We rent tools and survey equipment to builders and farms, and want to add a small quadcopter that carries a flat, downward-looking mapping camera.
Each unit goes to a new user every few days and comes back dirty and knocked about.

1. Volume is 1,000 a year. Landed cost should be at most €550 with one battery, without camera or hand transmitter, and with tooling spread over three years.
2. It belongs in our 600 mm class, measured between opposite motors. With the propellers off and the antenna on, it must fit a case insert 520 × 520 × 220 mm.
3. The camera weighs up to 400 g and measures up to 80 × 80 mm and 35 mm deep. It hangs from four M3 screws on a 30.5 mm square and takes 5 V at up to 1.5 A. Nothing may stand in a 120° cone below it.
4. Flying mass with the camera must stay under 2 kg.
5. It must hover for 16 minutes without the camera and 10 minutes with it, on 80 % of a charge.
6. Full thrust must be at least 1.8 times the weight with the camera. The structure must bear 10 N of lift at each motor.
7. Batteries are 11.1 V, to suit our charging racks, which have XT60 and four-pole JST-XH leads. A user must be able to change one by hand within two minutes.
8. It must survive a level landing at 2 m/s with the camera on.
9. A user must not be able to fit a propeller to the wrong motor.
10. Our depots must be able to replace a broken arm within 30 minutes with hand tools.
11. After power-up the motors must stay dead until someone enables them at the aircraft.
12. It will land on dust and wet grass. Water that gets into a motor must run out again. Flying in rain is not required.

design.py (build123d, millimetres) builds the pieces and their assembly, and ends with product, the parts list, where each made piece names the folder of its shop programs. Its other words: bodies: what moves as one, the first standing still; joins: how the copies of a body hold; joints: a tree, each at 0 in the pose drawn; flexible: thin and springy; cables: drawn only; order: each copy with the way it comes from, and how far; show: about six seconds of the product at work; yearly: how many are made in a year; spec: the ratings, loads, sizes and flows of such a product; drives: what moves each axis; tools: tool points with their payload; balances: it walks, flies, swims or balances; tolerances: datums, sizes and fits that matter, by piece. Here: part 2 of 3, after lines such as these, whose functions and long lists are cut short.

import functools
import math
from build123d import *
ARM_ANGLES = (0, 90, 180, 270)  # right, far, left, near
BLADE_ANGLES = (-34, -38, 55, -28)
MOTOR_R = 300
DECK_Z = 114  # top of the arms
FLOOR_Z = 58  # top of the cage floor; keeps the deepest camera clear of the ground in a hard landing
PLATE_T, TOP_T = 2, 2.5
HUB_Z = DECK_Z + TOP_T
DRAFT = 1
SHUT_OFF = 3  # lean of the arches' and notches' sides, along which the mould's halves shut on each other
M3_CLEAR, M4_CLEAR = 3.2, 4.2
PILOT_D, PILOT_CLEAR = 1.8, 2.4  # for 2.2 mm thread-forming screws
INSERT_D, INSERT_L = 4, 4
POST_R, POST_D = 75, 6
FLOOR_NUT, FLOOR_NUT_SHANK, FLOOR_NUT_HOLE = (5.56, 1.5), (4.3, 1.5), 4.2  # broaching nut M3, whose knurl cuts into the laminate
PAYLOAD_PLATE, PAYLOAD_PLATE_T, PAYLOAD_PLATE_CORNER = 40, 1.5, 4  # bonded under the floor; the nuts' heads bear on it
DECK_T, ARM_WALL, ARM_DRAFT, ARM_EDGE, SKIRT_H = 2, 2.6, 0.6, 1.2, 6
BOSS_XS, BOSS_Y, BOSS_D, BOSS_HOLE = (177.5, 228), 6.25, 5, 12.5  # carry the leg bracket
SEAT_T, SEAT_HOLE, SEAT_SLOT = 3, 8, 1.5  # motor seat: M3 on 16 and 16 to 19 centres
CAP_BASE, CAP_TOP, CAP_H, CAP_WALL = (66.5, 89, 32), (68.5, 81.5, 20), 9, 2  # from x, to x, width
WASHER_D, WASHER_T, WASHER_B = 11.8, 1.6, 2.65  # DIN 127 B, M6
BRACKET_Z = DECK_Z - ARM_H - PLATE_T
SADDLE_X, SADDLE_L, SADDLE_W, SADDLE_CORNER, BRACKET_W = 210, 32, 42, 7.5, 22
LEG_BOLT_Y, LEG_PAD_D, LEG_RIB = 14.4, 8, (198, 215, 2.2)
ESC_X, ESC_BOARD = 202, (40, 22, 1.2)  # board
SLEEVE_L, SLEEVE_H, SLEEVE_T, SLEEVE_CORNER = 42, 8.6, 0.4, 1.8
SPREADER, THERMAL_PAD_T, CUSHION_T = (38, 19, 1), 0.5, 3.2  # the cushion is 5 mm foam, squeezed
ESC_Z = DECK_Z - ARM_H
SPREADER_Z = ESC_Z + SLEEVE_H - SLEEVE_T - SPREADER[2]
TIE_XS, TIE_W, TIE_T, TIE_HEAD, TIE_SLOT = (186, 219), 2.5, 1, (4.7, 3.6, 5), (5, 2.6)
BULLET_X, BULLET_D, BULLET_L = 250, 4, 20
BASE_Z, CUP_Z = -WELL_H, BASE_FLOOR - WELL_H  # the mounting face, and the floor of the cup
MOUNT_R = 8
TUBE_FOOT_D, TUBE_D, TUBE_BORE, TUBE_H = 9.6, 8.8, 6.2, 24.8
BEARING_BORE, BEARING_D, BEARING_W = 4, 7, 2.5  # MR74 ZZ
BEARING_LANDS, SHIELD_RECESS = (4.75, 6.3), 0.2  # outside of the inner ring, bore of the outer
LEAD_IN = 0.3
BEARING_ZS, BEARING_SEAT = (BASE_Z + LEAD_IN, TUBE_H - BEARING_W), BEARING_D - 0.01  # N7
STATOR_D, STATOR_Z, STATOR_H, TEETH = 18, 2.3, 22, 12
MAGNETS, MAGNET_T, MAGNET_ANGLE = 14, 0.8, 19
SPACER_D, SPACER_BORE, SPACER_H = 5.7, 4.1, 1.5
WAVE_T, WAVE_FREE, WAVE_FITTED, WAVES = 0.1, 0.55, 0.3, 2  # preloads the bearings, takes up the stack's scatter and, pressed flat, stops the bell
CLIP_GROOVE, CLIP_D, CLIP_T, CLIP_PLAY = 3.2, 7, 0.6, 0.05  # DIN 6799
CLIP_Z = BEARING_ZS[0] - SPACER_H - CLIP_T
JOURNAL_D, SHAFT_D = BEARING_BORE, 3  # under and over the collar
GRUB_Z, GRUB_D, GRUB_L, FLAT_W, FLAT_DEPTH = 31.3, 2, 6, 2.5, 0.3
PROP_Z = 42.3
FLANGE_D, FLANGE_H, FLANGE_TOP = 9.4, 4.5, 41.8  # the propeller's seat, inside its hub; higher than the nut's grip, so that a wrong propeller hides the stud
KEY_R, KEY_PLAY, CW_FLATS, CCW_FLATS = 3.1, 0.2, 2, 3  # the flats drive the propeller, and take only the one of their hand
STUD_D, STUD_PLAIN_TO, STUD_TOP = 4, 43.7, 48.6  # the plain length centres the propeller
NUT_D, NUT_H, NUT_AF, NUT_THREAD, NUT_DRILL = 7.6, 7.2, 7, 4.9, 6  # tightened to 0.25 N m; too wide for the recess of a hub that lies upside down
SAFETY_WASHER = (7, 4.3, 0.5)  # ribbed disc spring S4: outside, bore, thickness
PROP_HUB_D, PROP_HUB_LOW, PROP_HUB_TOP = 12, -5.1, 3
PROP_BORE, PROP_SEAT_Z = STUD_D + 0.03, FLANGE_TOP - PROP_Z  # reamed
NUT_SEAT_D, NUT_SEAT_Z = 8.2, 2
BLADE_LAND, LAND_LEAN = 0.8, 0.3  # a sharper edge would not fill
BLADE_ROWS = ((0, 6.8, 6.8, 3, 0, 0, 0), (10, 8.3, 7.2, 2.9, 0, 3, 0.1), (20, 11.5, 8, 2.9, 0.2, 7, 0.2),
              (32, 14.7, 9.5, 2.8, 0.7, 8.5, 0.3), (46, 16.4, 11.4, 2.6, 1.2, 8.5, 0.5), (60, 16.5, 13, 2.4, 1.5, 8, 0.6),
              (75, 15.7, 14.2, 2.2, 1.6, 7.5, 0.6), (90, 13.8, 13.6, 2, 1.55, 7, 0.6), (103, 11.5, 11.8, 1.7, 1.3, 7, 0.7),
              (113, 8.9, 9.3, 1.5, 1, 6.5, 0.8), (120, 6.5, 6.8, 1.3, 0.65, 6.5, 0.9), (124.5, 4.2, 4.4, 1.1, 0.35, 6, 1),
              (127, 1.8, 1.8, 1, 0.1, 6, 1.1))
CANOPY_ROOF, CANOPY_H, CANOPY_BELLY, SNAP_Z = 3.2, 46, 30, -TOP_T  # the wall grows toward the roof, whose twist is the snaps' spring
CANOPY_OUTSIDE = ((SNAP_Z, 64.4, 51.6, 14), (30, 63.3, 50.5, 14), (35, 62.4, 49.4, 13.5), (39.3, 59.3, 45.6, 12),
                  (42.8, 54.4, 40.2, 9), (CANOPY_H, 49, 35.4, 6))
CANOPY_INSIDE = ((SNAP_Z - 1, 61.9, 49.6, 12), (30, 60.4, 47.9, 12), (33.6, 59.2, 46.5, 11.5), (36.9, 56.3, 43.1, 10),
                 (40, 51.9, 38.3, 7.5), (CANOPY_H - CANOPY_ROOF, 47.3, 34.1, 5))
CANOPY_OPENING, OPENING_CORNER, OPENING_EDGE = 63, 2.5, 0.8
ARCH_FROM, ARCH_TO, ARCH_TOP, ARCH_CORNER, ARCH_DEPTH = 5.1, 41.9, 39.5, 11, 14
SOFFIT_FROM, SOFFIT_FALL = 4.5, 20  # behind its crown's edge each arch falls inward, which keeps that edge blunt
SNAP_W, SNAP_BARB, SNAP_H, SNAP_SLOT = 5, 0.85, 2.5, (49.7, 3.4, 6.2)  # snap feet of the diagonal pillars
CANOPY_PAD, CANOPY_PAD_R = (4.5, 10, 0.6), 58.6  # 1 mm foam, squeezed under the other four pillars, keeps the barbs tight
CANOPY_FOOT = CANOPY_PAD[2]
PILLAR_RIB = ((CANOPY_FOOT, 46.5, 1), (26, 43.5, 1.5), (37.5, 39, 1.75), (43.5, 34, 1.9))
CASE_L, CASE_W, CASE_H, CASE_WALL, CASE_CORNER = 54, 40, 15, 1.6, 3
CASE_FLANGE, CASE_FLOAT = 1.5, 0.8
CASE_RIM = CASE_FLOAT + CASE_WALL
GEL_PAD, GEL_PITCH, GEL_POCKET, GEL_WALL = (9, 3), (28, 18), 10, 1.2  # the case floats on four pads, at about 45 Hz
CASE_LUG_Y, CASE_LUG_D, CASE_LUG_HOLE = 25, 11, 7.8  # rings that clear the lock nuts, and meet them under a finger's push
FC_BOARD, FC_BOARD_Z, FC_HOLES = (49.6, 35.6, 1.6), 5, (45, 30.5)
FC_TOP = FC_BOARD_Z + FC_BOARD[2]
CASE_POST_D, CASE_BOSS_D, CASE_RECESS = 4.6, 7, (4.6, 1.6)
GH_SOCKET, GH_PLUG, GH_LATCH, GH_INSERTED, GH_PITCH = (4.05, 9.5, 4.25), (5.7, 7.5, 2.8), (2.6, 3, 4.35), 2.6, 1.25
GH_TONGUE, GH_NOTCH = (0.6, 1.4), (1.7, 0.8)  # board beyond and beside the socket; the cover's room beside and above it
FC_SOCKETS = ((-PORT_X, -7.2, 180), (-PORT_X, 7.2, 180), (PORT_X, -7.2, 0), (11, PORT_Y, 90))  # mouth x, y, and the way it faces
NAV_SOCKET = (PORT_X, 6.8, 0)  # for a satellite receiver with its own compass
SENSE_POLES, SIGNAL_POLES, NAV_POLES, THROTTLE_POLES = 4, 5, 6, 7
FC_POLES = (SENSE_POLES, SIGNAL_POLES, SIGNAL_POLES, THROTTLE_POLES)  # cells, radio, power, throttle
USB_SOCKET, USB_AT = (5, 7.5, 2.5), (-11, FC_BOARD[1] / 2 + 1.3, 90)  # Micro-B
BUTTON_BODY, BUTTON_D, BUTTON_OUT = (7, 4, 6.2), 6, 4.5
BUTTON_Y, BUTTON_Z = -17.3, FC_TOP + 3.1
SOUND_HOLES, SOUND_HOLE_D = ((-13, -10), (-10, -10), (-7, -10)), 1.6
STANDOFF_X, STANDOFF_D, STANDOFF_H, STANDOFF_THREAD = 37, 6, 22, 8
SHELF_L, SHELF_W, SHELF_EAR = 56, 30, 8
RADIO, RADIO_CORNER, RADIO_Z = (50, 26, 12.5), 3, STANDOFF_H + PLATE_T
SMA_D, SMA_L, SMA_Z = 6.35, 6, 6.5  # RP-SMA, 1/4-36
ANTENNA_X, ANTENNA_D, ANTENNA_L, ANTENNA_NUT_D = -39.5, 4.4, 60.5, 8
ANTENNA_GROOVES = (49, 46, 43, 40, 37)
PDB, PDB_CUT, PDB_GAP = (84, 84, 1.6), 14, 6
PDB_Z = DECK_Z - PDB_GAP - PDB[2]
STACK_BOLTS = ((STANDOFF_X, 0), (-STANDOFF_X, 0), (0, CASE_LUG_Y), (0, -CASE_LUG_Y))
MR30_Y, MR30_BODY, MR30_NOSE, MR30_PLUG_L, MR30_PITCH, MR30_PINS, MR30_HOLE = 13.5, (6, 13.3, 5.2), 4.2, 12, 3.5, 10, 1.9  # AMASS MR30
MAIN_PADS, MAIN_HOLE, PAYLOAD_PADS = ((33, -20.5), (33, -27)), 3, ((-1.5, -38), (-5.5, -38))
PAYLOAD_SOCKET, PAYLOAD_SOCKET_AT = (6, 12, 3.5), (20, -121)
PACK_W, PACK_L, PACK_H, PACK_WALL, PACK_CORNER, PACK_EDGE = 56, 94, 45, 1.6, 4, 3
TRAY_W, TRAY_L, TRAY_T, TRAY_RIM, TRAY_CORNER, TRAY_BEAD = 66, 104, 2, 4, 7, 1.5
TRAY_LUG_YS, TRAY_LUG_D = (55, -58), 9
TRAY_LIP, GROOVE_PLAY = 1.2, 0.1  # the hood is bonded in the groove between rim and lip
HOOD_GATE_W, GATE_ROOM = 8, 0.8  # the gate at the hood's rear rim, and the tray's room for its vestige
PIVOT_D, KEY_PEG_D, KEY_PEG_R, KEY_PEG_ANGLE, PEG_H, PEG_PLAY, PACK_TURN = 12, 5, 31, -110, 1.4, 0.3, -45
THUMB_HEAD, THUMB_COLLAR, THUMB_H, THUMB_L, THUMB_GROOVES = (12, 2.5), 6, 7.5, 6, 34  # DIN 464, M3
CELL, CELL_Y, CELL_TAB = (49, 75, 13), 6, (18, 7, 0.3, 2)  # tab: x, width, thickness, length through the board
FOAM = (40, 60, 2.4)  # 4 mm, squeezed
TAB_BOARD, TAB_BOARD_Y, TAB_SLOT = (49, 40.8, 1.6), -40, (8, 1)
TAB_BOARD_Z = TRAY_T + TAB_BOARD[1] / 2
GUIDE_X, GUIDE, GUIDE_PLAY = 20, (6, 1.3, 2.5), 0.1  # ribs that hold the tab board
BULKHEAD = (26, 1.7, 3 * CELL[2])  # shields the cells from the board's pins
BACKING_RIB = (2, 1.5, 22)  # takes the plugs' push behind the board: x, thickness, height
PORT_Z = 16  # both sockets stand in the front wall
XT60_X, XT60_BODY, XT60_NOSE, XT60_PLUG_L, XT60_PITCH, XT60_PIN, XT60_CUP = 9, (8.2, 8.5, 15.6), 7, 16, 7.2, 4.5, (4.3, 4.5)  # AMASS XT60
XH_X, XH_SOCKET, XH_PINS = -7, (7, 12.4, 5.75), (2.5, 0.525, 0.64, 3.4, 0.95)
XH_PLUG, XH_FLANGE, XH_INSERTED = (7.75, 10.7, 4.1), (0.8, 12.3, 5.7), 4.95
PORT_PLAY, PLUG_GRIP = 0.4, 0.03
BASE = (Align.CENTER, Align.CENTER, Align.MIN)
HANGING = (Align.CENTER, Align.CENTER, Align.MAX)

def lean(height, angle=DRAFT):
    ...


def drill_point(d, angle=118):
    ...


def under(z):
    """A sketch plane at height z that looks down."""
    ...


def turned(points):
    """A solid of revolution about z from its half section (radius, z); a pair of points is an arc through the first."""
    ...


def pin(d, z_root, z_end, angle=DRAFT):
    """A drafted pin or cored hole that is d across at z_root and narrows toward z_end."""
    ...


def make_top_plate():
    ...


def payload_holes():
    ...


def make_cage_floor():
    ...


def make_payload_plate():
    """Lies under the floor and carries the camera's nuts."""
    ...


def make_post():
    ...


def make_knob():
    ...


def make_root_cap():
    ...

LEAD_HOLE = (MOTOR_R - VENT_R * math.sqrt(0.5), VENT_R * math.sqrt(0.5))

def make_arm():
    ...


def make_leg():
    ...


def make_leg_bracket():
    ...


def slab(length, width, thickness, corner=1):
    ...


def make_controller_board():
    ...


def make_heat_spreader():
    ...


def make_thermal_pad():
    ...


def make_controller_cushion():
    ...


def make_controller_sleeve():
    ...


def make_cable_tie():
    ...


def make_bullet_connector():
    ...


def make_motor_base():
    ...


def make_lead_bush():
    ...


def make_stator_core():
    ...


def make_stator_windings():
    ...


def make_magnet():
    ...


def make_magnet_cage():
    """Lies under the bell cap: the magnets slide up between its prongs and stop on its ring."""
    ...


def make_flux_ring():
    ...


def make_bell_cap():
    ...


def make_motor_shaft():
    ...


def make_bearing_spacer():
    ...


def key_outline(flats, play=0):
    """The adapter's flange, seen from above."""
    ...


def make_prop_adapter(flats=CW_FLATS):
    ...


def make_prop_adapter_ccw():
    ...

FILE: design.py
def make_prop_nut():
    r, core = NUT_D / 2, 3.3 / 2
    with BuildPart() as nut:
        add(turned(((STUD_D / 2, 0), (r, 0), (r, NUT_H - r), ((r * math.sqrt(0.5), NUT_H - r + r * math.sqrt(0.5)), (0, NUT_H)),
                    (0, NUT_DRILL + drill_point(2 * core, 140)), (core, NUT_DRILL), (core, NUT_THREAD), (STUD_D / 2, NUT_THREAD))))
        with BuildSketch():  # what is left of the hexagon bar takes the spanner
            RegularPolygon(NUT_AF / 2, 6, major_radius=False)
        extrude(amount=NUT_H, mode=Mode.INTERSECT)
    return nut.part


# ---------------------------------------------------------------- propeller
def blade_stations():
    """x, the two edges' y, slope and height of the chord, thickness, hollow, and the side of the leading edge, from tip to tip."""
    ahead = [(r, -trail, lead, math.tan(math.radians(angle)), rise, t, hollow, 1 if r else 0) for r, lead, trail, t, hollow, angle, rise in BLADE_ROWS]
    return [(-x, -y1, -y0, -slope, rise, t, hollow, -1) for x, y0, y1, slope, rise, t, hollow, _ in ahead[:0:-1]] + ahead


def blade_crown(s, leading):
    """The section's height as a share of its greatest, at s from -1 to 1 along the chord."""
    return (1 - s * s) ** 0.75 * (1 + 0.55 * leading * s) / (1.09 if leading else 1)


def blade_section(x, y0, y1, slope, rise, thickness, hollow, leading):
    """A cambered aerofoil, thickest a third of the way behind its leading edge."""
    spots = [-math.cos(math.pi * k / 8) for k in range(9)]
    chord = [Vector(x, y := (y0 + y1 + s * (y1 - y0)) / 2, rise + slope * y) for s in spots]
    crown = [blade_crown(s, leading) for s in spots]
    upper = [p + Vector(0, 0, (hollow + thickness - BLADE_LAND) * c + BLADE_LAND / 2) for p, c in zip(chord, crown)]
    lower = [p + Vector(0, -LAND_LEAN * s, hollow * c - BLADE_LAND / 2) for p, c, s in zip(chord, crown, spots)]
    return Wire([Edge.make_spline(upper, parameters=list(range(9))), Edge.make_line(upper[-1], lower[-1]),
                 Edge.make_spline(lower[::-1], parameters=list(range(9))), Edge.make_line(lower[0], upper[0])])


@functools.cache
def propeller_body():
    with BuildPart() as body:
        add(Solid.make_loft([blade_section(*station) for station in blade_stations()]))
        add(turned(((0, PROP_HUB_LOW), (PROP_HUB_D / 2 - lean(-PROP_HUB_LOW, ARM_DRAFT), PROP_HUB_LOW), (PROP_HUB_D / 2, 0),
                    (PROP_HUB_D / 2, PROP_HUB_TOP), (0, PROP_HUB_TOP))))
    return body.part


def propeller_cores(flats, bore=PROP_BORE):
    """The recess for the adapter's flange, drafted toward its mouth; above it the stud's hole and the nut's seat."""
    rims = [Pos(0, 0, PROP_SEAT_Z - depth) * key_outline(flats, KEY_PLAY + 2 * lean(depth, ARM_DRAFT)).face() for depth in (0, 2 * FLANGE_H)]
    with BuildPart() as recess:
        add(Solid.make_loft([rim.outer_wire() for rim in rims], ruled=True))
    with BuildPart() as seat:
        with Locations((0, 0, PROP_SEAT_Z)):
            Cylinder(bore / 2, PROP_HUB_TOP, align=BASE)
        with Locations((0, 0, NUT_SEAT_Z)):
            Cylinder(NUT_SEAT_D / 2, PROP_HUB_TOP, align=BASE)
    return recess.part, seat.part


# Each propeller and each bell is balanced to 0.3 g mm, by scraping a blade and by a spot of putty in the ring
def make_propeller_ccw():
    with BuildPart() as propeller:
        add(propeller_body())
        add(propeller_cores(CCW_FLATS), mode=Mode.SUBTRACT)
    return propeller.part


def make_propeller_cw():
    with BuildPart() as propeller:
        add(propeller_body())
        mirror(about=Plane.XZ, mode=Mode.REPLACE)
        add(propeller_cores(CW_FLATS), mode=Mode.SUBTRACT)
    return propeller.part


# ---------------------------------------------------------------- canopy
def canopy_section(z, on_axis, on_diagonal, corner):
    with BuildSketch() as section:
        Polygon(*[Vector((on_axis, on_diagonal)[k % 2], 0).rotate(Axis.Z, 45 * k) for k in range(8)], align=None)
        fillet([v for v in section.vertices() if abs(v.X * v.Y) < 1], corner)
        fillet([v for v in section.vertices() if abs(abs(v.X) - abs(v.Y)) < 0.01], CANOPY_BELLY)
    return (Pos(0, 0, z) * section.face()).outer_wire()


@functools.cache
def canopy_body(rows):
    sections = [canopy_section(*row) for row in rows]
    return Solid.make_loft(sections[:2], ruled=True).fuse(Solid.make_loft(sections[1:]))


def canopy_arches(out=3):
    """The eight arches between the pillars, from so far outside the wall."""
    _, on_axis, on_diagonal, _ = CANOPY_OUTSIDE[0]
    start = Vector(on_axis, 0)
    along = (Vector(on_diagonal, 0).rotate(Axis.Z, 45) - start).normalized()
    face = Plane(start, along, (along.Y, -along.X, 0))
    low = SNAP_Z - 2
    slant = lean(ARCH_TOP - low, SHUT_OFF)
    with BuildSketch() as window:
        Polygon((ARCH_FROM, low), (ARCH_TO, low), (ARCH_TO - slant, ARCH_TOP), (ARCH_FROM + slant, ARCH_TOP), align=None)
        fillet(window.vertices().group_by(Axis.Y)[-1], ARCH_CORNER)
    arch = Solid.extrude(face.offset(out) * window.face(), face.z_dir * -(ARCH_DEPTH + out))
    soffit = Plane(face.from_local_coords((0, ARCH_TOP, -SOFFIT_FROM)), along, Vector(0, 0, 1) - face.z_dir * lean(1, SOFFIT_FALL))
    arch = arch.split(soffit, Keep.BOTTOM)
    return [a.rotate(Axis.Z, angle) for a in (arch, arch.mirror(Plane.XZ)) for angle in ARM_ANGLES]


def canopy_shoulders():
    """What lies under the shoulders on which the pillars stand, but for the four snap feet."""
    (_, on_axis, on_diagonal, _), low = CANOPY_OUTSIDE[0], SNAP_Z - 2
    with BuildPart() as shoulders:
        with BuildSketch(Plane.XY.offset(low)):
            Rectangle(3 * on_axis, 3 * on_axis)
            with PolarLocations(on_diagonal, 4, 45):
                Rectangle(12, SNAP_W, mode=Mode.SUBTRACT)
        extrude(amount=CANOPY_FOOT - low)
    return shoulders.part


def canopy_opening():
    with BuildPart() as opening:
        with BuildSketch(Plane.XY.offset(CANOPY_H - CANOPY_ROOF - 1)):
            RectangleRounded(CANOPY_OPENING, CANOPY_OPENING, OPENING_CORNER, rotation=45)
        extrude(amount=CANOPY_ROOF + 2)
    return opening.part


def canopy_barbs():
    inner, outer = CANOPY_INSIDE[0][2] - 0.4, CANOPY_OUTSIDE[0][2] - 0.3
    with BuildPart() as barb:
        with BuildSketch(Plane.XZ):
            Polygon((inner, SNAP_Z), (inner, SNAP_Z - SNAP_H), (outer - 0.6, SNAP_Z - SNAP_H), (outer + SNAP_BARB, SNAP_Z - 0.6),
                    (outer + SNAP_BARB, SNAP_Z), align=None)
        extrude(amount=SNAP_W / 2, both=True)
    return [barb.part.rotate(Axis.Z, 45 + angle) for angle in ARM_ANGLES]


def canopy_ribs():
    with BuildPart() as rib:
        for z, inner, thickness in PILLAR_RIB:
            with BuildSketch(Plane.XY.offset(z)):
                with Locations((inner, 0)):
                    Rectangle(CANOPY_OUTSIDE[0][2] - inner, thickness, align=(Align.MIN, Align.CENTER))
        loft(ruled=True)
    first = rib.part.rotate(Axis.Z, 45) & canopy_body(CANOPY_OUTSIDE).translate((-0.5, -0.5, 0))
    return [first.rotate(Axis.Z, angle) for angle in ARM_ANGLES]


def make_canopy():
    with BuildPart() as canopy:
        add(canopy_body(CANOPY_OUTSIDE))
        add(canopy_body(CANOPY_INSIDE), mode=Mode.SUBTRACT)
        add(canopy_opening(), mode=Mode.SUBTRACT)
        fillet(canopy.faces().filter_by(Plane.XY).sort_by(Axis.Z)[-1].inner_wires()[0].edges(), OPENING_EDGE)
        for cutout in (*canopy_arches(), canopy_shoulders()):
            add(cutout, mode=Mode.SUBTRACT)
        add(canopy_barbs())
        add(canopy_ribs())
    return canopy.part


def make_canopy_pad():
    return slab(*CANOPY_PAD)


# ---------------------------------------------------------------- flight controller and radio
def fc_holes():
    return GridLocations(*FC_HOLES, 2, 2)


def gel_places():
    return GridLocations(*GEL_PITCH, 2, 2)


def facing(x, y, angle):
    return Pos(x, y, 0) * Rot(0, 0, angle)


def gh_width(poles):
    return GH_SOCKET[1] + (poles - SIGNAL_POLES) * GH_PITCH


def gh_plug_width(poles):
    return GH_PLUG[1] + (poles - SIGNAL_POLES) * GH_PITCH


GH_PORTS = [(facing(*socket), poles) for socket, poles in zip((*FC_SOCKETS, NAV_SOCKET), (*FC_POLES, NAV_POLES))]


def make_flight_board():
    beyond, beside = GH_TONGUE
    with BuildPart() as board:
        with BuildSketch() as plan:
            Rectangle(*FC_BOARD[:2])
            for place, poles in GH_PORTS:  # tongues carry the sockets out through the cover's wall
                with Locations(place * Pos(beyond, 0)):
                    Rectangle(GH_SOCKET[0], gh_width(poles) + beside, align=(Align.MAX, Align.CENTER))
            fillet(plan.vertices(), 0.8)
        extrude(amount=FC_BOARD[2])
        with fc_holes():
            Hole(PILOT_CLEAR / 2)
    return board.part


def gel_pockets():
    return [place * pin(GEL_POCKET, CASE_FLOAT, GEL_PAD[1]) for place in gel_places().locations]


def make_case_base():
    with BuildPart() as base:
        with BuildSketch(Plane.XY.offset(CASE_FLOAT)):
            RectangleRounded(CASE_L + 2 * CASE_FLANGE, CASE_W + 2 * CASE_FLANGE, CASE_CORNER + CASE_FLANGE)
        extrude(amount=CASE_WALL)
        chamfer(base.edges().group_by(Axis.Z)[-1], 0.6)
        with PolarLocations(CASE_LUG_Y, 2, 90):
            add(pin(CASE_LUG_D, CASE_FLOAT, CASE_RIM))
            Cylinder(CASE_LUG_HOLE / 2, CASE_RIM, align=BASE, mode=Mode.SUBTRACT)
        with gel_places():
            add(pin(GEL_POCKET + 2 * GEL_WALL, CASE_RIM, GEL_PAD[1] + GEL_WALL))
        add(gel_pockets(), mode=Mode.SUBTRACT)
        with fc_holes():
            add(pin(CASE_POST_D, CASE_RIM, FC_BOARD_Z))
            add(pin(PILOT_D + 0.05, FC_BOARD_Z, CASE_FLOAT, ARM_DRAFT), mode=Mode.SUBTRACT)
    return base.part


def make_gel_pad():
    with BuildPart() as pad:
        Cylinder(GEL_PAD[0] / 2, GEL_PAD[1], align=BASE)
    return pad.part


def hood(length, width, corner, z0, z1, edge):
    """A drafted box with a rounded top edge."""
    with BuildPart() as body:
        with BuildSketch(Plane.XY.offset(z0)):
            RectangleRounded(length, width, corner)
        extrude(amount=z1 - z0, taper=DRAFT)
        fillet(body.edges().group_by(Axis.Z)[-1], edge)
    return body.part


def notch(width, z0, z1, depth, out, arched=False):
    """A drafted notch in a wall that faces +x, open toward z0: it reaches from depth behind the wall's face to so far outside it."""
    slant = lean(z1 - z0, SHUT_OFF)
    with BuildPart() as cut:
        with BuildSketch(Plane.YZ.offset(-depth)) as outline:
            Polygon((-width / 2 - slant, z0), (width / 2 + slant, z0), (width / 2, z1), (-width / 2, z1), align=None)
            if arched:
                fillet(outline.vertices().group_by(Axis.Y)[-1], width / 2)
        extrude(amount=depth + out)
    return cut.part


def case_body():
    return hood(CASE_L, CASE_W, CASE_CORNER, CASE_RIM, CASE_H, 1)


def case_screw_holes():
    hole = pin(PILOT_CLEAR + 0.3, CASE_H, FC_TOP) + pin(CASE_RECESS[0], CASE_H, CASE_H - CASE_RECESS[1])
    return [place * hole for place in fc_holes().locations]


def case_notches(out=1):
    """For the signal sockets, the USB socket and the button."""
    depth, button = 1.5 * CASE_WALL, BUTTON_D + PORT_PLAY
    signals = [place * notch(gh_width(poles) + GH_NOTCH[0], CASE_RIM, FC_TOP + GH_SOCKET[2] + GH_NOTCH[1], depth, out) for place, poles in GH_PORTS]
    usb = facing(*USB_AT) * notch(USB_SOCKET[1] + 3 * PORT_PLAY, CASE_RIM, FC_TOP + USB_SOCKET[2] + 1.5 * PORT_PLAY, CASE_WALL, out)
    return [*signals, usb, facing(0, -CASE_W / 2, -90) * notch(button, CASE_RIM, BUTTON_Z + button / 2 + 0.1, depth, out, arched=True)]


def make_case_cover():
    roof = CASE_H - CASE_WALL
    with BuildPart() as bosses:
        with fc_holes():
            add(pin(CASE_POST_D + 0.8, roof, FC_TOP))
            add(pin(CASE_BOSS_D, CASE_H - 1.2, roof - CASE_WALL))
        for x in (1, -1):
            for y in (1, -1):  # ties each boss into its corner
                with BuildSketch(under(roof)):
                    with Locations((x * (FC_HOLES[0] / 2 + 2), y * (FC_HOLES[1] / 2 + 2))):
                        Rectangle(6, 6)
                extrude(amount=roof - FC_TOP, taper=DRAFT)
    with BuildPart() as cover:
        add(case_body())
        room = hood(CASE_L - 2 * CASE_WALL, CASE_W - 2 * CASE_WALL, CASE_CORNER - CASE_WALL, CASE_RIM, roof, 0.5)
        add(room - bosses.part, mode=Mode.SUBTRACT)
        add(case_screw_holes(), mode=Mode.SUBTRACT)
        add(case_notches(), mode=Mode.SUBTRACT)
        with Locations(*[(x, y, roof) for x, y in SOUND_HOLES]):
            Cylinder(SOUND_HOLE_D / 2, CASE_WALL, align=BASE, mode=Mode.SUBTRACT)
    return cover.part


def make_signal_socket(poles=SIGNAL_POLES):
    """The mouth is at x = 0 and faces +x."""
    depth, _, height = GH_SOCKET
    with BuildPart() as socket:
        Box(depth, gh_width(poles), height, align=(Align.MAX, Align.CENTER, Align.MIN))
        with Locations((0, 0, height / 2)):
            Box(2 * GH_INSERTED, gh_plug_width(poles) - PLUG_GRIP, GH_PLUG[2] - PLUG_GRIP, mode=Mode.SUBTRACT)
    return socket.part


def make_navigation_socket():
    return make_signal_socket(NAV_POLES)


def make_sense_socket():
    return make_signal_socket(SENSE_POLES)


def make_throttle_socket():
    return make_signal_socket(THROTTLE_POLES)


def make_signal_plug(poles=SIGNAL_POLES):
    length, width, top = GH_LATCH
    with BuildPart() as plug:
        with Locations((-GH_INSERTED, 0, GH_SOCKET[2] / 2)):
            Box(GH_PLUG[0], gh_plug_width(poles), GH_PLUG[2], align=(Align.MIN, Align.CENTER, Align.CENTER))
        with Locations((GH_PLUG[0] - GH_INSERTED, 0, top)):
            Box(length, width, top - GH_SOCKET[2] / 2, align=(Align.MAX, Align.CENTER, Align.MAX))
    return plug.part


def make_sense_plug():
    return make_signal_plug(SENSE_POLES)

def make_throttle_plug():
    return make_signal_plug(THROTTLE_POLES)


def make_usb_socket():
    depth, width, height = USB_SOCKET
    with BuildPart() as socket:
        with BuildSketch(Plane.YZ) as shell:
            Rectangle(width, height, align=(Align.CENTER, Align.MIN))
            chamfer(shell.vertices().group_by(Axis.Y)[-1], 0.9)
        extrude(amount=-depth)
        extrude(offset(shell.sketch, -0.3, mode=Mode.PRIVATE), amount=1.5 - depth, mode=Mode.SUBTRACT)
    return socket.part


def make_safety_button():
    with BuildPart() as button:
        Box(*BUTTON_BODY, align=(Align.CENTER, Align.MIN, Align.MIN))
        with BuildSketch(Plane.XZ):
            with Locations((0, BUTTON_Z - FC_TOP)):
                Circle(BUTTON_D / 2)
        extrude(amount=BUTTON_OUT)
        fillet(button.edges().group_by(Axis.Y)[0], 0.8)
    return button.part


def make_shelf():
    with BuildPart() as shelf:
        with BuildSketch() as plan:
            Rectangle(SHELF_L, SHELF_W)
            SlotCenterToCenter(2 * STANDOFF_X, SHELF_EAR)
            fillet([v for v in plan.vertices() if abs(abs(v.X) - SHELF_L / 2) < 0.01], 4)
            with PolarLocations(STANDOFF_X, 2):
                Circle(M3_CLEAR / 2, mode=Mode.SUBTRACT)
        extrude(amount=PLATE_T)
    return shelf.part


def make_standoff():
    with BuildPart() as standoff:
        Cylinder(STANDOFF_D / 2, STANDOFF_H, align=BASE)
        with Locations((0, 0, 0), (0, 0, STANDOFF_H)):
            Cylinder(3 / 2, 2 * STANDOFF_THREAD, mode=Mode.SUBTRACT)
    return standoff.part


def make_radio():
    with BuildPart() as radio:
        add(slab(*RADIO, RADIO_CORNER))
        fillet(radio.edges().group_by(Axis.Z)[-1], 1)
        with BuildSketch(Plane.YZ.offset(-RADIO[0] / 2)):
            with Locations((0, SMA_Z)):
                Circle(SMA_D / 2)
        extrude(amount=-SMA_L)
    return radio.part


ANTENNA_NUT_X = -RADIO[0] / 2 - 1 - ANTENNA_X  # face of the coupling nut, from the rod's axis


def make_antenna():
    r = ANTENNA_D / 2
    with BuildPart() as antenna:
        add(turned(((0, -3), (3, -3), (3, 4), (r, 6), (r, ANTENNA_L - r), ((r * math.sqrt(0.5), ANTENNA_L - r + r * math.sqrt(0.5)), (0, ANTENNA_L)))))
        with Locations(*[(0, 0, z) for z in ANTENNA_GROOVES]):
            Torus(r + 0.4, 0.8, mode=Mode.SUBTRACT)
        with BuildSketch(Plane.YZ):
            Circle(2.6)
        extrude(amount=ANTENNA_NUT_X - 8)
        with BuildSketch(Plane.YZ.offset(ANTENNA_NUT_X)):
            Circle(ANTENNA_NUT_D / 2)
        extrude(amount=-8)
        with BuildSketch(Plane.YZ.offset(ANTENNA_NUT_X)):
            Circle(SMA_D / 2)
        extrude(amount=1 - SMA_L, mode=Mode.SUBTRACT)
    return antenna.part


# ---------------------------------------------------------------- power distribution
def make_distribution_board():
    with BuildPart() as board:
        with BuildSketch() as plan:
            Rectangle(*PDB[:2])
            chamfer(plan.vertices(), PDB_CUT)
            with Locations(*STACK_BOLTS):
                Circle(M3_CLEAR / 2, mode=Mode.SUBTRACT)
            with Locations(*MAIN_PADS):
                Circle(MAIN_HOLE / 2, mode=Mode.SUBTRACT)
            with PolarLocations(PDB[0] / 2 - MR30_PINS, 4), Locations((0, MR30_Y)), GridLocations(0, MR30_PITCH, 1, 3):
                Circle(MR30_HOLE / 2, mode=Mode.SUBTRACT)
        extrude(amount=PDB[2])
    return board.part


def make_board_spacer():
    with BuildPart() as spacer:
        Cylinder(STANDOFF_D / 2, PDB_GAP, align=BASE)
        Hole(M3_CLEAR / 2)
    return spacer.part


def keyed(width, height):
    """The outline of a power plug: one end has its corners cut, so that it fits one way only."""
    with BuildSketch() as outline:
        Rectangle(width, height)
        chamfer(outline.vertices().group_by(Axis.X)[0], height / 4)
    return outline.sketch


def power_socket(body, width, height, nose):
    """Along x, with its shoulder at x = 0."""
    with BuildPart() as socket:
        extrude(Plane.YZ * keyed(width, height), amount=-body)
        extrude(Plane.YZ * keyed(width - 1.6 + PLUG_GRIP, height - 1.6 + PLUG_GRIP), amount=nose)
    return socket.part


def power_plug(length, width, height, nose):
    with BuildPart() as plug:
        extrude(Plane.YZ * keyed(width, height), amount=length)
        extrude(Plane.YZ * keyed(width - 1.6, height - 1.6), amount=nose, mode=Mode.SUBTRACT)
    return plug.part


def make_arm_socket():
    return power_socket(*MR30_BODY, MR30_NOSE)


def make_arm_plug():
    return power_plug(MR30_PLUG_L, *MR30_BODY[1:], MR30_NOSE)


def make_payload_socket():
    with BuildPart() as socket:
        Box(*PAYLOAD_SOCKET, align=BASE)
        with Locations((0, -PAYLOAD_SOCKET[1] / 2, PAYLOAD_SOCKET[2] / 2)):
            Box(PAYLOAD_SOCKET[0] - 1.2, PAYLOAD_SOCKET[1], PAYLOAD_SOCKET[2] - 1.2, mode=Mode.SUBTRACT)
    return socket.part


# ---------------------------------------------------------------- battery
TAB_BOARD_FRONT = TAB_BOARD_Y - TAB_BOARD[2]
CELL_FRONT = CELL_Y - CELL[1] / 2
TAB_ZS = [TRAY_T + (k + 0.5) * CELL[2] for k in range(3)]
# On the tab board; each tab lies on the lower edge of its slot
TAB_SLOT_YS = [z - TAB_BOARD_Z + (TAB_SLOT[1] - CELL_TAB[2]) / 2 for z in TAB_ZS]
PACK_PORTS = ((XT60_X, XT60_BODY[0], XT60_BODY[2]), (XH_X, XH_SOCKET[2], XH_SOCKET[1]))  # x, width, height


def board_guides(z, way):
    """Two pairs of ribs that take an edge of the tab board."""
    with BuildPart() as guides:
        with BuildSketch(Plane.XY.offset(z)):
            with Locations((0, TAB_BOARD_Y - TAB_BOARD[2] / 2)):
                with GridLocations(2 * GUIDE_X, TAB_BOARD[2] + 2 * GUIDE_PLAY + GUIDE[1], 2, 2):
                    Rectangle(*GUIDE[:2])
        extrude(amount=way * GUIDE[2])
    return guides.part


def pack_outline(inset):
    with BuildSketch() as outline:
        RectangleRounded(PACK_W - 2 * inset, PACK_L - 2 * inset, PACK_CORNER - inset)
    return Pos(0, 0, TRAY_T) * outline.sketch


def make_battery_tray():
    lip = PACK_WALL + GROOVE_PLAY
    with BuildPart() as tray:
        with BuildSketch():
            RectangleRounded(TRAY_W, TRAY_L, TRAY_CORNER)
        extrude(amount=TRAY_RIM, taper=DRAFT)
        fillet(tray.edges().group_by(Axis.Z)[-1], TRAY_BEAD)
        with BuildSketch():
            with Locations((0, sum(TRAY_LUG_YS) / 2)):
                SlotCenterToCenter(TRAY_LUG_YS[0] - TRAY_LUG_YS[1], TRAY_LUG_D, rotation=90)
        extrude(amount=TRAY_RIM, taper=DRAFT)
        extrude(pack_outline(-GROOVE_PLAY), amount=TRAY_RIM, mode=Mode.SUBTRACT)
        with Locations((0, PACK_L / 2, TRAY_T)):  # the groove widens at the hood's gate
            Box(HOOD_GATE_W + 2 * GATE_ROOM, 2 * GATE_ROOM, TRAY_RIM, align=BASE, mode=Mode.SUBTRACT)
        extrude(pack_outline(lip) - pack_outline(lip + TRAY_LIP), amount=TRAY_RIM - TRAY_T)
        for x, width, height in PACK_PORTS:  # the lip rises behind each of the hood's notches, up to the socket
            with BuildSketch(Plane.XY.offset(TRAY_RIM)):
                with Locations((x, lip + TRAY_LIP / 2 - PACK_L / 2)):
                    Rectangle(width + 2 * PACK_WALL, TRAY_LIP)
            extrude(amount=PORT_Z - (height + PORT_PLAY) / 2 - TRAY_RIM, taper=DRAFT)
        add(board_guides(TRAY_T, 1))
        with BuildSketch(Plane.XY.offset(TRAY_T)):
            with Locations((0, CELL_FRONT)):
                Rectangle(*BULKHEAD[:2], align=(Align.CENTER, Align.MAX))
        extrude(amount=BULKHEAD[2], taper=DRAFT / 2)
        with BuildSketch(Plane.XY.offset(TRAY_T)):
            with Locations((BACKING_RIB[0], TAB_BOARD_Y)):
                Rectangle(BACKING_RIB[1], CELL_FRONT - TAB_BOARD_Y - BULKHEAD[1] / 2, align=(Align.CENTER, Align.MIN))
        extrude(amount=BACKING_RIB[2], taper=DRAFT / 2)
        add(pin(PIVOT_D, 0, -PEG_H))
        add(pin(PIVOT_D - 2 * TRAY_T, TRAY_T, TRAY_T - PEG_H), mode=Mode.SUBTRACT)
        with PolarLocations(KEY_PEG_R, 1, KEY_PEG_ANGLE):
            add(pin(KEY_PEG_D, 0, -PEG_H))
        chamfer(tray.edges().group_by(Axis.Z)[0], LEAD_IN)
        with Locations(*[(0, y) for y in TRAY_LUG_YS]):
            Cylinder(INSERT_D / 2, TRAY_RIM, align=BASE, mode=Mode.SUBTRACT)
    return tray.part


def pack_body():
    return hood(PACK_W, PACK_L, PACK_CORNER, TRAY_T, PACK_H, PACK_EDGE)


def pack_notches(out=1):
    return [facing(x, -PACK_L / 2, -90) * notch(width + PORT_PLAY, TRAY_T, PORT_Z + height / 2 + PORT_PLAY, 2 * PACK_WALL, out) for x, width, height in PACK_PORTS]


def make_battery_hood():
    roof = PACK_H - PACK_WALL
    with BuildPart() as cover:
        add(pack_body())
        add(hood(PACK_W - 2 * PACK_WALL, PACK_L - 2 * PACK_WALL, PACK_CORNER - PACK_WALL, TRAY_T, roof, PACK_EDGE - PACK_WALL), mode=Mode.SUBTRACT)
        add(board_guides(roof, -1))
        add(pack_notches(), mode=Mode.SUBTRACT)
    return cover.part


def make_cell():
    x, width, thickness, through = CELL_TAB
    reach = CELL_Y - TAB_BOARD_FRONT + through
    with BuildPart() as cell:
        Box(*CELL, align=BASE)
        fillet(cell.edges(), 2)
        with Locations((x, -reach, CELL[2] / 2), (-x, -reach, CELL[2] / 2)):
            Box(width, reach - CELL[1] / 2 + 1, thickness, align=(Align.CENTER, Align.MIN, Align.CENTER))
    return cell.part


def make_cell_foam():
    return slab(*FOAM, 3)


def make_tab_board():
    pitch, row, _, _, hole = XH_PINS
    with BuildPart() as board:
        with BuildSketch():
            RectangleRounded(*TAB_BOARD[:2], 1)
            with Locations(*[(0, y) for y in TAB_SLOT_YS]), GridLocations(2 * CELL_TAB[0], 0, 2, 1):
                SlotOverall(*TAB_SLOT, mode=Mode.SUBTRACT)
            with Locations((XT60_X, PORT_Z - TAB_BOARD_Z)), GridLocations(0, XT60_PITCH, 1, 2):
                Circle(XT60_PIN / 2, mode=Mode.SUBTRACT)
            with Locations((XH_X - row, PORT_Z - TAB_BOARD_Z)), GridLocations(0, pitch, 1, 4):
                Circle(hole / 2, mode=Mode.SUBTRACT)
        extrude(amount=TAB_BOARD[2])
    return board.part


def make_battery_socket():
    height, body, width = XT60_BODY
    with BuildPart() as socket:
        add(power_socket(body, width, height, XT60_NOSE))
        with BuildSketch(Plane.YZ.offset(-body)):
            with GridLocations(XT60_PITCH, 0, 2, 1):
                Circle(XT60_CUP[0] / 2)
        extrude(amount=-XT60_CUP[1])
    return socket.part


def make_battery_plug():
    return power_plug(XT60_PLUG_L, XT60_BODY[2], XT60_BODY[0], XT60_NOSE)


def make_balance_socket():
    """The mouth is at x = 0 and faces +x."""
    pitch, row, side, length, _ = XH_PINS
    with BuildPart() as socket:
        Box(*XH_SOCKET, align=(Align.MAX, Align.CENTER, Align.CENTER))
        Box(2 * XH_INSERTED, XH_PLUG[1] - PLUG_GRIP, XH_PLUG[2] - PLUG_GRIP, mode=Mode.SUBTRACT)
        with BuildSketch(Plane.YZ.offset(-XH_SOCKET[0])):
            with Locations((0, row)), GridLocations(pitch, 0, 4, 1):
                Rectangle(side, side)
        extrude(amount=-length)
    return socket.part


def make_balance_plug():
    with BuildPart() as plug:
        with Locations((XH_PLUG[0] - XH_INSERTED, 0, 0)):
            Box(*XH_PLUG, align=(Align.MAX, Align.CENTER, Align.CENTER))
            Box(*XH_FLANGE, align=(Align.MAX, Align.CENTER, Align.CENTER))
    return plug.part


# ---------------------------------------------------------------- standard parts
def hex_socket(across, top, depth):
    with BuildPart() as socket:
        with BuildSketch(Plane.XY.offset(top)):
            RegularPolygon(across / 2, 6, major_radius=False)
        extrude(amount=-depth)
    return socket.part


def make_button_screw(d, length):
    """ISO 7380."""
    head, height, key = {3: (5.7, 1.65, 2), 4: (7.6, 2.2, 2.5)}[d]
    tip = 0.12 * d
    with BuildPart() as screw:
        add(turned(((0, -length), (d / 2 - tip, -length), (d / 2, tip - length), (d / 2, 0), (head / 2, 0), (head / 2, 0.15 * height),
                    ((0.38 * head, 0.66 * height), (0.26 * head, height)), (0, height))))
        add(hex_socket(key, height, 0.65 * height), mode=Mode.SUBTRACT)
    return screw.part


def make_tapping_screw(length, d=2.2, head=4.2, height=1.8):
    with BuildPart() as screw:
        add(turned(((0, -length), (0.2, -length), (d / 2, 0.8 * d - length), (d / 2, 0), (head / 2, 0), (head / 2, 1), (head / 3, height), (0, height))))
        with Locations((0, 0, height)), PolarLocations(0, 2, 0, 180):
            Box(2, 0.5, 1.1, align=HANGING, mode=Mode.SUBTRACT)
    return screw.part


def make_grub_screw():
    with BuildPart() as screw:
        Cylinder(GRUB_D / 2, GRUB_L, align=HANGING)
        chamfer(screw.edges().group_by(Axis.Z)[0], 0.24)
        add(hex_socket(0.9, 0, 1.2), mode=Mode.SUBTRACT)
    return screw.part


def make_lock_nut():
    """ISO 10511, M3."""
    with BuildPart() as nut:
        with BuildSketch():
            RegularPolygon(5.5 / 2, 6, major_radius=False)
        extrude(amount=2.4)
        Cylinder(2.6, 4, align=BASE)
        fillet(nut.edges().group_by(Axis.Z)[-1], 0.5)
        Hole(3 / 2)
    return nut.part


def make_thumb_screw():
    head, disc = THUMB_HEAD
    with BuildPart() as screw:
        with Locations((0, 0, THUMB_H)):
            Cylinder(head / 2, disc, align=HANGING)
            chamfer(screw.edges().filter_by(GeomType.CIRCLE), LEAD_IN)
            with PolarLocations(head / 2, THUMB_GROOVES):
                Box(0.6, 0.6, disc, rotation=(0, 0, 45), align=HANGING, mode=Mode.SUBTRACT)
        Cylinder(THUMB_COLLAR / 2, THUMB_H, align=BASE)
        Cylinder(3 / 2, THUMB_L, align=HANGING)
        chamfer(screw.edges().group_by(Axis.Z)[0], LEAD_IN)
    return screw.part


def make_floor_nut():
    with BuildPart() as nut:
        Cylinder(FLOOR_NUT[0] / 2, FLOOR_NUT[1], align=HANGING)
        Cylinder(FLOOR_NUT_SHANK[0] / 2, FLOOR_NUT_SHANK[1], align=BASE)
        Hole(3 / 2)
    return nut.part


def make_insert():
    with BuildPart() as insert:
        Cylinder(INSERT_D / 2, INSERT_L, align=HANGING)
        Hole(3 / 2)
    return insert.part


def make_split_washer():
    with BuildPart() as washer:
        Cylinder(WASHER_D / 2, WASHER_T, align=BASE)
        Hole(WASHER_D / 2 - WASHER_B)
        with Locations(Location((WASHER_D / 2, 0, WASHER_T / 2), (30, 0, 0))):
            Box(WASHER_D / 2, 0.4, 4 * WASHER_T, mode=Mode.SUBTRACT)
    return washer.part


def make_safety_washer():
    outside, bore, thickness = SAFETY_WASHER
    with BuildPart() as washer:
        Cylinder(outside / 2, thickness, align=BASE)
        Hole(bore / 2)
    return washer.part


def make_wave_washer():
    """At its free height."""
    steps, width, swing = 8, (SPACER_D - SPACER_BORE) / 2, (WAVE_FREE - WAVE_T) / 2
    with BuildPart() as wave:
        for k in range(steps + 1):
            with BuildSketch(Plane.XZ.rotated((0, 0, 360 / WAVES * k / steps))):
                with Locations((SPACER_D / 2, swing * (1 - math.cos(2 * math.pi * k / steps)))):
                    Rectangle(width - 0.03, WAVE_T, align=(Align.MAX, Align.MIN))
        loft(ruled=True)
    with BuildPart() as washer:
        with PolarLocations(0, WAVES):
            add(wave.part)
    return washer.part


def make_e_clip():
    with BuildPart() as clip:
        with BuildSketch():
            Circle(CLIP_D / 2)
            Circle(CLIP_GROOVE / 2, mode=Mode.SUBTRACT)
            Polygon((0, -1.35), (1, -1.35), (CLIP_D / 2, -2), (CLIP_D / 2, 2), (1, 1.35), (0, 1.35), align=None, mode=Mode.SUBTRACT)
        extrude(amount=CLIP_T)
    return clip.part


def make_bearing_inner():
    with BuildPart() as ring:
        Cylinder(BEARING_LANDS[0] / 2, BEARING_W, align=BASE)
        Hole(BEARING_BORE / 2)
    return ring.part


def make_bearing_outer():
    """The outer ring with its two shields."""
    r, land, shield, top = BEARING_D / 2, BEARING_LANDS[1] / 2, BEARING_LANDS[0] / 2 + 0.05, BEARING_W - SHIELD_RECESS
    with BuildPart() as ring:
        add(turned(((land, 0), (r, 0), (r, BEARING_W), (land, BEARING_W), (land, top), (shield, top), (shield, SHIELD_RECESS), (land, SHIELD_RECESS))))
    return ring.part


# ---------------------------------------------------------------- places
ARMS = [Rot(0, 0, angle) for angle in ARM_ANGLES]
STATORS = [arm * Pos(MOTOR_R, 0, DECK_Z) for arm in ARMS]
ROTORS = [Pos(stator.position) * Rot(0, 0, angle) for stator, angle in zip(STATORS, BLADE_ANGLES)]
HUB, PACK, FLIP = Pos(0, 0, HUB_Z), Pos(0, 0, FLOOR_Z), Rot(180, 0, 0)
*FC_PORTS, NAV_PORT, USB_PORT = [HUB * Pos(0, 0, FC_TOP) * facing(*socket) for socket in (*FC_SOCKETS, NAV_SOCKET, USB_AT)]
SENSE_PORT, *SIGNAL_PORTS, THROTTLE_PORT = FC_PORTS
ARM_PORTS = [arm * Pos(PDB[0] / 2, MR30_Y, DECK_Z - PDB_GAP + MR30_BODY[2] / 2) for arm in ARMS]
BATTERY_PORT = PACK * Pos(XT60_X, TAB_BOARD_FRONT - XT60_BODY[1], PORT_Z) * Rot(0, 0, -90) * Rot(90, 0, 0)
BALANCE_PORT = PACK * Pos(XH_X, TAB_BOARD_FRONT - XH_SOCKET[0], PORT_Z) * Rot(0, 0, -90) * Rot(90, 0, 0)
BULLETS = ((-BOSS_Y, -DECK_T - BULLET_D / 2), (0, -DECK_T - BULLET_D / 2), (BOSS_Y, -DECK_T - BULLET_D / 2))  # y, z

if __name__ == "__main__":
    arm, leg, bracket, post, cap, knob = make_arm(), make_leg(), make_leg_bracket(), make_post(), make_root_cap(), make_knob()
    base, core, windings, magnet, ring = make_motor_base(), make_stator_core(), make_stator_windings(), make_magnet(), make_flux_ring()
    bell, shaft, spacer, adapter, nut = make_bell_cap(), make_motor_shaft(), make_bearing_spacer(), make_prop_adapter(), make_prop_nut()
    inner, outer, clip, grub, washer = make_bearing_inner(), make_bearing_outer(), make_e_clip(), make_grub_screw(), make_split_washer()
    board, spreader, pad, sleeve = make_controller_board(), make_heat_spreader(), make_thermal_pad(), make_controller_sleeve()
    cw, ccw, tie, bullet, insert, cell = make_propeller_cw(), make_propeller_ccw(), make_cable_tie(), make_bullet_connector(), make_insert(), make_cell()
    m3x6, m3x8, m3x16, m4x8 = make_button_screw(3, 6), make_button_screw(3, 8), make_button_screw(3, 16), make_button_screw(4, 8)
    short_screw, long_screw, lock_nut = make_tapping_screw(9.5), make_tapping_screw(13), make_lock_nut()
    signal_socket, signal_plug, arm_socket, arm_plug = make_signal_socket(), make_signal_plug(), make_arm_socket(), make_arm_plug()
    standoff, board_spacer, bush = make_standoff(), make_board_spacer(), make_lead_bush()
    cushion, safety_washer, wave_washer, cage = make_controller_cushion(), make_safety_washer(), make_wave_washer(), make_magnet_cage()
    adapter_ccw, canopy_pad, gel_pad = make_prop_adapter_ccw(), make_canopy_pad(), make_gel_pad()
    thumb_screw, floor_nut = make_thumb_screw(), make_floor_nut()
    assembly = Compound(children=[
        Pos(0, 0, FLOOR_Z - PLATE_T) * make_cage_floor(),  # Cage floor-1
        Pos(0, 0, FLOOR_Z - PLATE_T - PAYLOAD_PLATE_T) * make_payload_plate(),  # Payload plate-1
        *[h * Pos(0, 0, FLOOR_Z - PLATE_T) * FLIP * floor_nut for h in payload_holes().locations],  # Payload nut
        Pos(0, 0, DECK_Z) * make_top_plate(),  # Top plate-1
        *[a * Pos(POST_R, 0, FLOOR_Z) * post for a in ARMS],  # Post
        *[a * Pos(POST_R, 0, FLOOR_Z - PLATE_T) * FLIP * m4x8 for a in ARMS],  # Post screw
        *[a * Pos(0, 0, DECK_Z) * arm for a in ARMS],  # Arm
        *[a * Pos(0, 0, DECK_Z) * cap for a in ARMS],  # Root cap
        *[a * Pos(POST_R, 0, DECK_Z + CAP_H) * washer for a in ARMS],  # Split washer
        *[a * Pos(POST_R, 0, DECK_Z + CAP_H + WASHER_T) * knob for a in ARMS],  # Knob
        HUB * make_canopy(),  # Canopy-1
        *[a * Pos(CANOPY_PAD_R, 0, HUB_Z) * canopy_pad for a in ARMS],  # Canopy pad
        *[a * leg for a in ARMS],  # Leg
        *[a * Pos(SADDLE_X, s * LEG_BOLT_Y, BRACKET_Z) * insert for a in ARMS for s in (1, -1)],  # Leg insert
        *[a * Pos(0, 0, BRACKET_Z) * bracket for a in ARMS],  # Leg bracket
        *[a * Pos(SADDLE_X, s * LEG_BOLT_Y, ESC_Z) * m3x6 for a in ARMS for s in (1, -1)],  # Leg screw
        *[a * Pos(x, s * BOSS_Y, BRACKET_Z) * FLIP * short_screw for a in ARMS for x in BOSS_XS for s in (1, -1)],  # Bracket screw
        *[a * Pos(ESC_X, 0, SPREADER_Z - THERMAL_PAD_T) * FLIP * board for a in ARMS],  # Speed controller board
        *[a * Pos(ESC_X, 0, SPREADER_Z - THERMAL_PAD_T) * pad for a in ARMS],  # Thermal pad
        *[a * Pos(ESC_X, 0, SPREADER_Z) * spreader for a in ARMS],  # Heat spreader
        *[a * Pos(ESC_X, 0, ESC_Z + SLEEVE_T) * cushion for a in ARMS],  # Controller cushion
        *[a * Pos(ESC_X, 0, ESC_Z) * sleeve for a in ARMS],  # Controller sleeve
        *[a * Pos(x, 0, BRACKET_Z) * tie for a in ARMS for x in TIE_XS],  # Cable tie
        *[a * Pos(BULLET_X, y, DECK_Z + z) * bullet for a in ARMS for y, z in BULLETS],  # Bullet connector
        *[s * base for s in STATORS],  # Motor base
        *[s * Rot(0, 0, 90 * k) * Pos(MOUNT_R, 0, BASE_Z - SEAT_T) * FLIP * m3x8 for s in STATORS for k in range(4)],  # Motor screw
        *[a * Pos(*LEAD_HOLE, DECK_Z + BASE_Z) * bush for a in ARMS],  # Lead bush
        *[s * Pos(0, 0, STATOR_Z) * core for s in STATORS],  # Stator core
        *[s * Pos(0, 0, STATOR_Z) * windings for s in STATORS],  # Stator windings
        *[s * Pos(0, 0, z) * outer for s in STATORS for z in BEARING_ZS],  # Bearing outer ring
        *[r * Pos(0, 0, z) * inner for r in ROTORS for z in BEARING_ZS],  # Bearing inner ring
        *[r * shaft for r in ROTORS],  # Motor shaft
        *[r * Pos(0, 0, CLIP_Z + CLIP_T) * spacer for r in ROTORS],  # Bearing spacer
        *[r * Pos(0, 0, TUBE_H) * wave_washer for r in ROTORS],  # Wave washer
        *[r * Pos(0, 0, CLIP_Z) * clip for r in ROTORS],  # E-clip
        *[r * ring for r in ROTORS],  # Flux ring
        *[r * Rot(0, 0, 360 / MAGNETS * k) * Pos(0, 0, STATOR_Z) * magnet for r in ROTORS for k in range(MAGNETS)],  # Magnet
        *[r * Pos(0, 0, STATOR_Z + STATOR_H) * cage for r in ROTORS],  # Magnet cage
        *[r * bell for r in ROTORS],  # Bell cap
        *[r * adapter for r in ROTORS[0::2]],  # Propeller adapter
        *[r * adapter_ccw for r in ROTORS[1::2]],  # Propeller adapter CCW
        *[r * Pos(0, SHAFT_D / 2 - FLAT_DEPTH + GRUB_L, GRUB_Z) * Rot(-90, 0, 0) * grub for r in ROTORS],  # Grub screw
        *[r * Pos(0, 0, PROP_Z) * cw for r in ROTORS[0::2]],  # Propeller CW
        *[r * Pos(0, 0, PROP_Z) * ccw for r in ROTORS[1::2]],  # Propeller CCW
        *[r * Pos(0, 0, PROP_Z + NUT_SEAT_Z) * safety_washer for r in ROTORS],  # Safety washer
        *[r * Pos(0, 0, PROP_Z + NUT_SEAT_Z + SAFETY_WASHER[2]) * nut for r in ROTORS],  # Propeller nut
        Pos(0, 0, PDB_Z) * make_distribution_board(),  # Distribution board-1
        *[Pos(x, y, DECK_Z - PDB_GAP) * board_spacer for x, y in STACK_BOLTS],  # Board spacer
        *[Pos(x, y, PDB_Z) * FLIP * m3x16 for x, y in STACK_BOLTS],  # Stack bolt
        *[HUB * Pos(x, y, 0) * lock_nut for x, y in STACK_BOLTS[2:]],  # Lock nut
        *[p * arm_socket for p in ARM_PORTS],  # Arm socket
        *[p * arm_plug for p in ARM_PORTS],  # Arm plug
        Pos(*PAYLOAD_SOCKET_AT, FLOOR_Z) * make_payload_socket(),  # Payload socket-1
        *[HUB * g * gel_pad for g in gel_places().locations],  # Gel pad
        HUB * make_case_base(),  # Case base-1
        HUB * Pos(0, 0, FC_BOARD_Z) * make_flight_board(),  # Flight board-1
        SENSE_PORT * make_sense_socket(),  # Sense socket-1
        SENSE_PORT * make_sense_plug(),  # Sense plug-1
        *[p * signal_socket for p in SIGNAL_PORTS],  # Signal socket
        *[p * signal_plug for p in SIGNAL_PORTS],  # Signal plug
        THROTTLE_PORT * make_throttle_socket(),  # Throttle socket-1
        THROTTLE_PORT * make_throttle_plug(),  # Throttle plug-1
        NAV_PORT * make_navigation_socket(),  # Navigation socket-1
        USB_PORT * make_usb_socket(),  # USB socket-1
        HUB * Pos(0, BUTTON_Y, FC_TOP) * make_safety_button(),  # Safety button-1
        HUB * make_case_cover(),  # Case cover-1
        *[HUB * h * Pos(0, 0, CASE_H - CASE_RECESS[1]) * long_screw for h in fc_holes().locations],  # Case screw
        *[HUB * Pos(x, y, 0) * standoff for x, y in STACK_BOLTS[:2]],  # Standoff
        HUB * Pos(0, 0, STANDOFF_H) * make_shelf(),  # Shelf-1
        *[HUB * Pos(x, y, RADIO_Z) * m3x8 for x, y in STACK_BOLTS[:2]],  # Shelf screw
        HUB * Pos(0, 0, RADIO_Z) * make_radio(),  # Radio-1
        HUB * Pos(ANTENNA_X, 0, RADIO_Z + SMA_Z) * make_antenna(),  # Antenna-1
        PACK * make_battery_tray(),  # Battery tray-1
        *[PACK * Pos(0, y, TRAY_RIM) * insert for y in TRAY_LUG_YS],  # Tray insert
        *[PACK * Pos(0, y, -PLATE_T) * FLIP * thumb_screw for y in TRAY_LUG_YS],  # Battery screw
        *[PACK * Pos(0, CELL_Y, TRAY_T + k * CELL[2]) * cell for k in range(3)],  # Cell
        PACK * Pos(0, CELL_Y, TRAY_T + 3 * CELL[2]) * make_cell_foam(),  # Cell foam-1
        PACK * Pos(0, TAB_BOARD_Y, TAB_BOARD_Z) * Rot(90, 0, 0) * make_tab_board(),  # Tab board-1
        BATTERY_PORT * make_battery_socket(),  # Battery socket-1
        BATTERY_PORT * make_battery_plug(),  # Battery plug-1
        BALANCE_PORT * make_balance_socket(),  # Balance socket-1
        BALANCE_PORT * make_balance_plug(),  # Balance plug-1
        PACK * make_battery_hood(),  # Battery hood-1
    ])

# ---------------------------------------------------------------- product
def copies(name, count, group=None):
    """The names of a piece's copies; with a group, that group's share of count copies."""
    first = 0 if group is None else group * count
    return [f"{name}-{first + k + 1}" for k in range(count)]


def propeller(i):
    return f"Propeller {('CW', 'CCW')[i % 2]}-{i // 2 + 1}"


def prop_adapter(i):
    return f"Propeller adapter{('', ' CCW')[i % 2]}-{i // 2 + 1}"


def rotor_copies(i):
    single = ("Motor shaft", "Bearing spacer", "Wave washer", "E-clip", "Flux ring", "Magnet cage", "Bell cap", "Grub screw", "Safety washer", "Propeller nut")
    return [*(f"{name}-{i + 1}" for name in single), *copies("Bearing inner ring", 2, i), *copies("Magnet", MAGNETS, i), prop_adapter(i), propeller(i)]

def arm_joins(i):
    n = i + 1
    # Plugs are pushed in by hand and hold by their contacts' friction or their latch: "press"
    # Inserts are knurled and set with heat: "press"
    # The bearings' outer rings are lightly pressed against a shoulder, with retaining compound: "press"
    # The inner rings are a push fit on the shaft, between wave washer and clip, so that the bell comes out: "press"
    # The sleeve shrinks round board, spreader and cushion, and its lining sticks to them: "glue"
    return [*([ring, f"Motor base-{n}", "press"] for ring in copies("Bearing outer ring", 2, i)),
            *([ring, f"Motor shaft-{n}", "press"] for ring in copies("Bearing inner ring", 2, i)),
            *([magnet, f"Flux ring-{n}", "glue"] for magnet in copies("Magnet", MAGNETS, i)),
            *([insert, f"Leg-{n}", "press"] for insert in copies("Leg insert", 2, i)),
            [f"Lead bush-{n}", f"Motor base-{n}", "glue"], [f"Magnet cage-{n}", f"Flux ring-{n}", "glue"],
            [f"Stator core-{n}", f"Motor base-{n}", "glue"], [f"Flux ring-{n}", f"Bell cap-{n}", "press"],
            [f"Motor shaft-{n}", f"Bell cap-{n}", "press"], [f"E-clip-{n}", f"Motor shaft-{n}", "snap"],
            [f"Thermal pad-{n}", f"Speed controller board-{n}", "glue"], [f"Heat spreader-{n}", f"Thermal pad-{n}", "glue"],
            [f"Controller sleeve-{n}", f"Heat spreader-{n}", "glue"], [f"Controller cushion-{n}", f"Controller sleeve-{n}", "glue"],
            *([tie, f"{name}-{n}", "tie"] for tie in copies("Cable tie", 2, i) for name in ("Controller sleeve", "Leg bracket")),
            [f"Arm socket-{n}", "Distribution board-1", "solder"], [f"Arm plug-{n}", f"Arm socket-{n}", "press"]]


GH_SOCKETS, GH_PLUGS = ([f"Sense {half}-1", *copies(f"Signal {half}", 2), f"Throttle {half}-1"] for half in ("socket", "plug"))


def way(place, direction):
    """A direction of a placed piece, in the product."""
    return [round(v, 4) + 0.0 for v in (place * Pos(direction)).position - place.position]


UP, DOWN, FRONT = [0, 0, 1], [0, 0, -1], [0, -1, 0]


def put(names, direction=None, travel=None):
    step = {"put": names if isinstance(names, list) else [names]}
    return step if direction is None else {**step, "from": direction, "travel": travel}


def arm_group(i):
    n = i + 1
    low_outer, high_outer = copies("Bearing outer ring", 2, i)
    low_inner, high_inner = copies("Bearing inner ring", 2, i)
    return [
        {"group": f"bell {n}", "steps": [
            put(f"Flux ring-{n}"), put(f"Bell cap-{n}", UP, 10), put(f"Magnet cage-{n}", DOWN, 28), put(copies("Magnet", MAGNETS, i), DOWN, 26),
            put(f"Motor shaft-{n}", DOWN, 40), put(f"Wave washer-{n}", DOWN, 40)]},
        # A sleeve through the open tube backs the upper inner ring while the shaft goes in; the lower bearing follows, pushed on both its rings
        {"group": f"motor {n}", "steps": [
            put(f"Motor base-{n}"), put([high_outer, high_inner], UP, 8), put(f"Lead bush-{n}", UP, 12),
            put([f"Stator core-{n}", f"Stator windings-{n}"], UP, 28), put(f"@bell {n}", UP, 40), put([low_outer, low_inner], DOWN, 8),
            put(f"Bearing spacer-{n}", DOWN, 6), put(f"E-clip-{n}", way(ROTORS[i], (-1, 0, 0)), 16), put(prop_adapter(i), UP, 10),
            put(f"Grub screw-{n}", way(ROTORS[i], (0, 1, 0)), 14)]},
        {"group": f"controller {n}", "steps": [
            put(f"Speed controller board-{n}"), put(f"Thermal pad-{n}", UP, 5), put(f"Heat spreader-{n}", UP, 5),
            put(f"Controller sleeve-{n}", way(ARMS[i], (1, 0, 0)), 45), put(f"Controller cushion-{n}", way(ARMS[i], (1, 0, 0)), 45)]},
        {"group": f"leg {n}", "steps": [
            put(f"Leg-{n}"), put(copies("Leg insert", 2, i), UP, 8), put(f"Leg bracket-{n}", UP, 8), put(copies("Leg screw", 2, i), UP, 10),
            put(f"@controller {n}", UP, 12), {"put": copies("Cable tie", 2, i), "in_place": "tied"}]},
        {"group": f"arm {n}", "steps": [
            put(f"Arm-{n}"), put(f"@motor {n}", UP, 15), put(copies("Motor screw", 4, i), DOWN, 20),
            put(copies("Bullet connector", 3, i), DOWN, 20), put(f"@leg {n}", DOWN, 20), put(copies("Bracket screw", 4, i), DOWN, 14)]}]
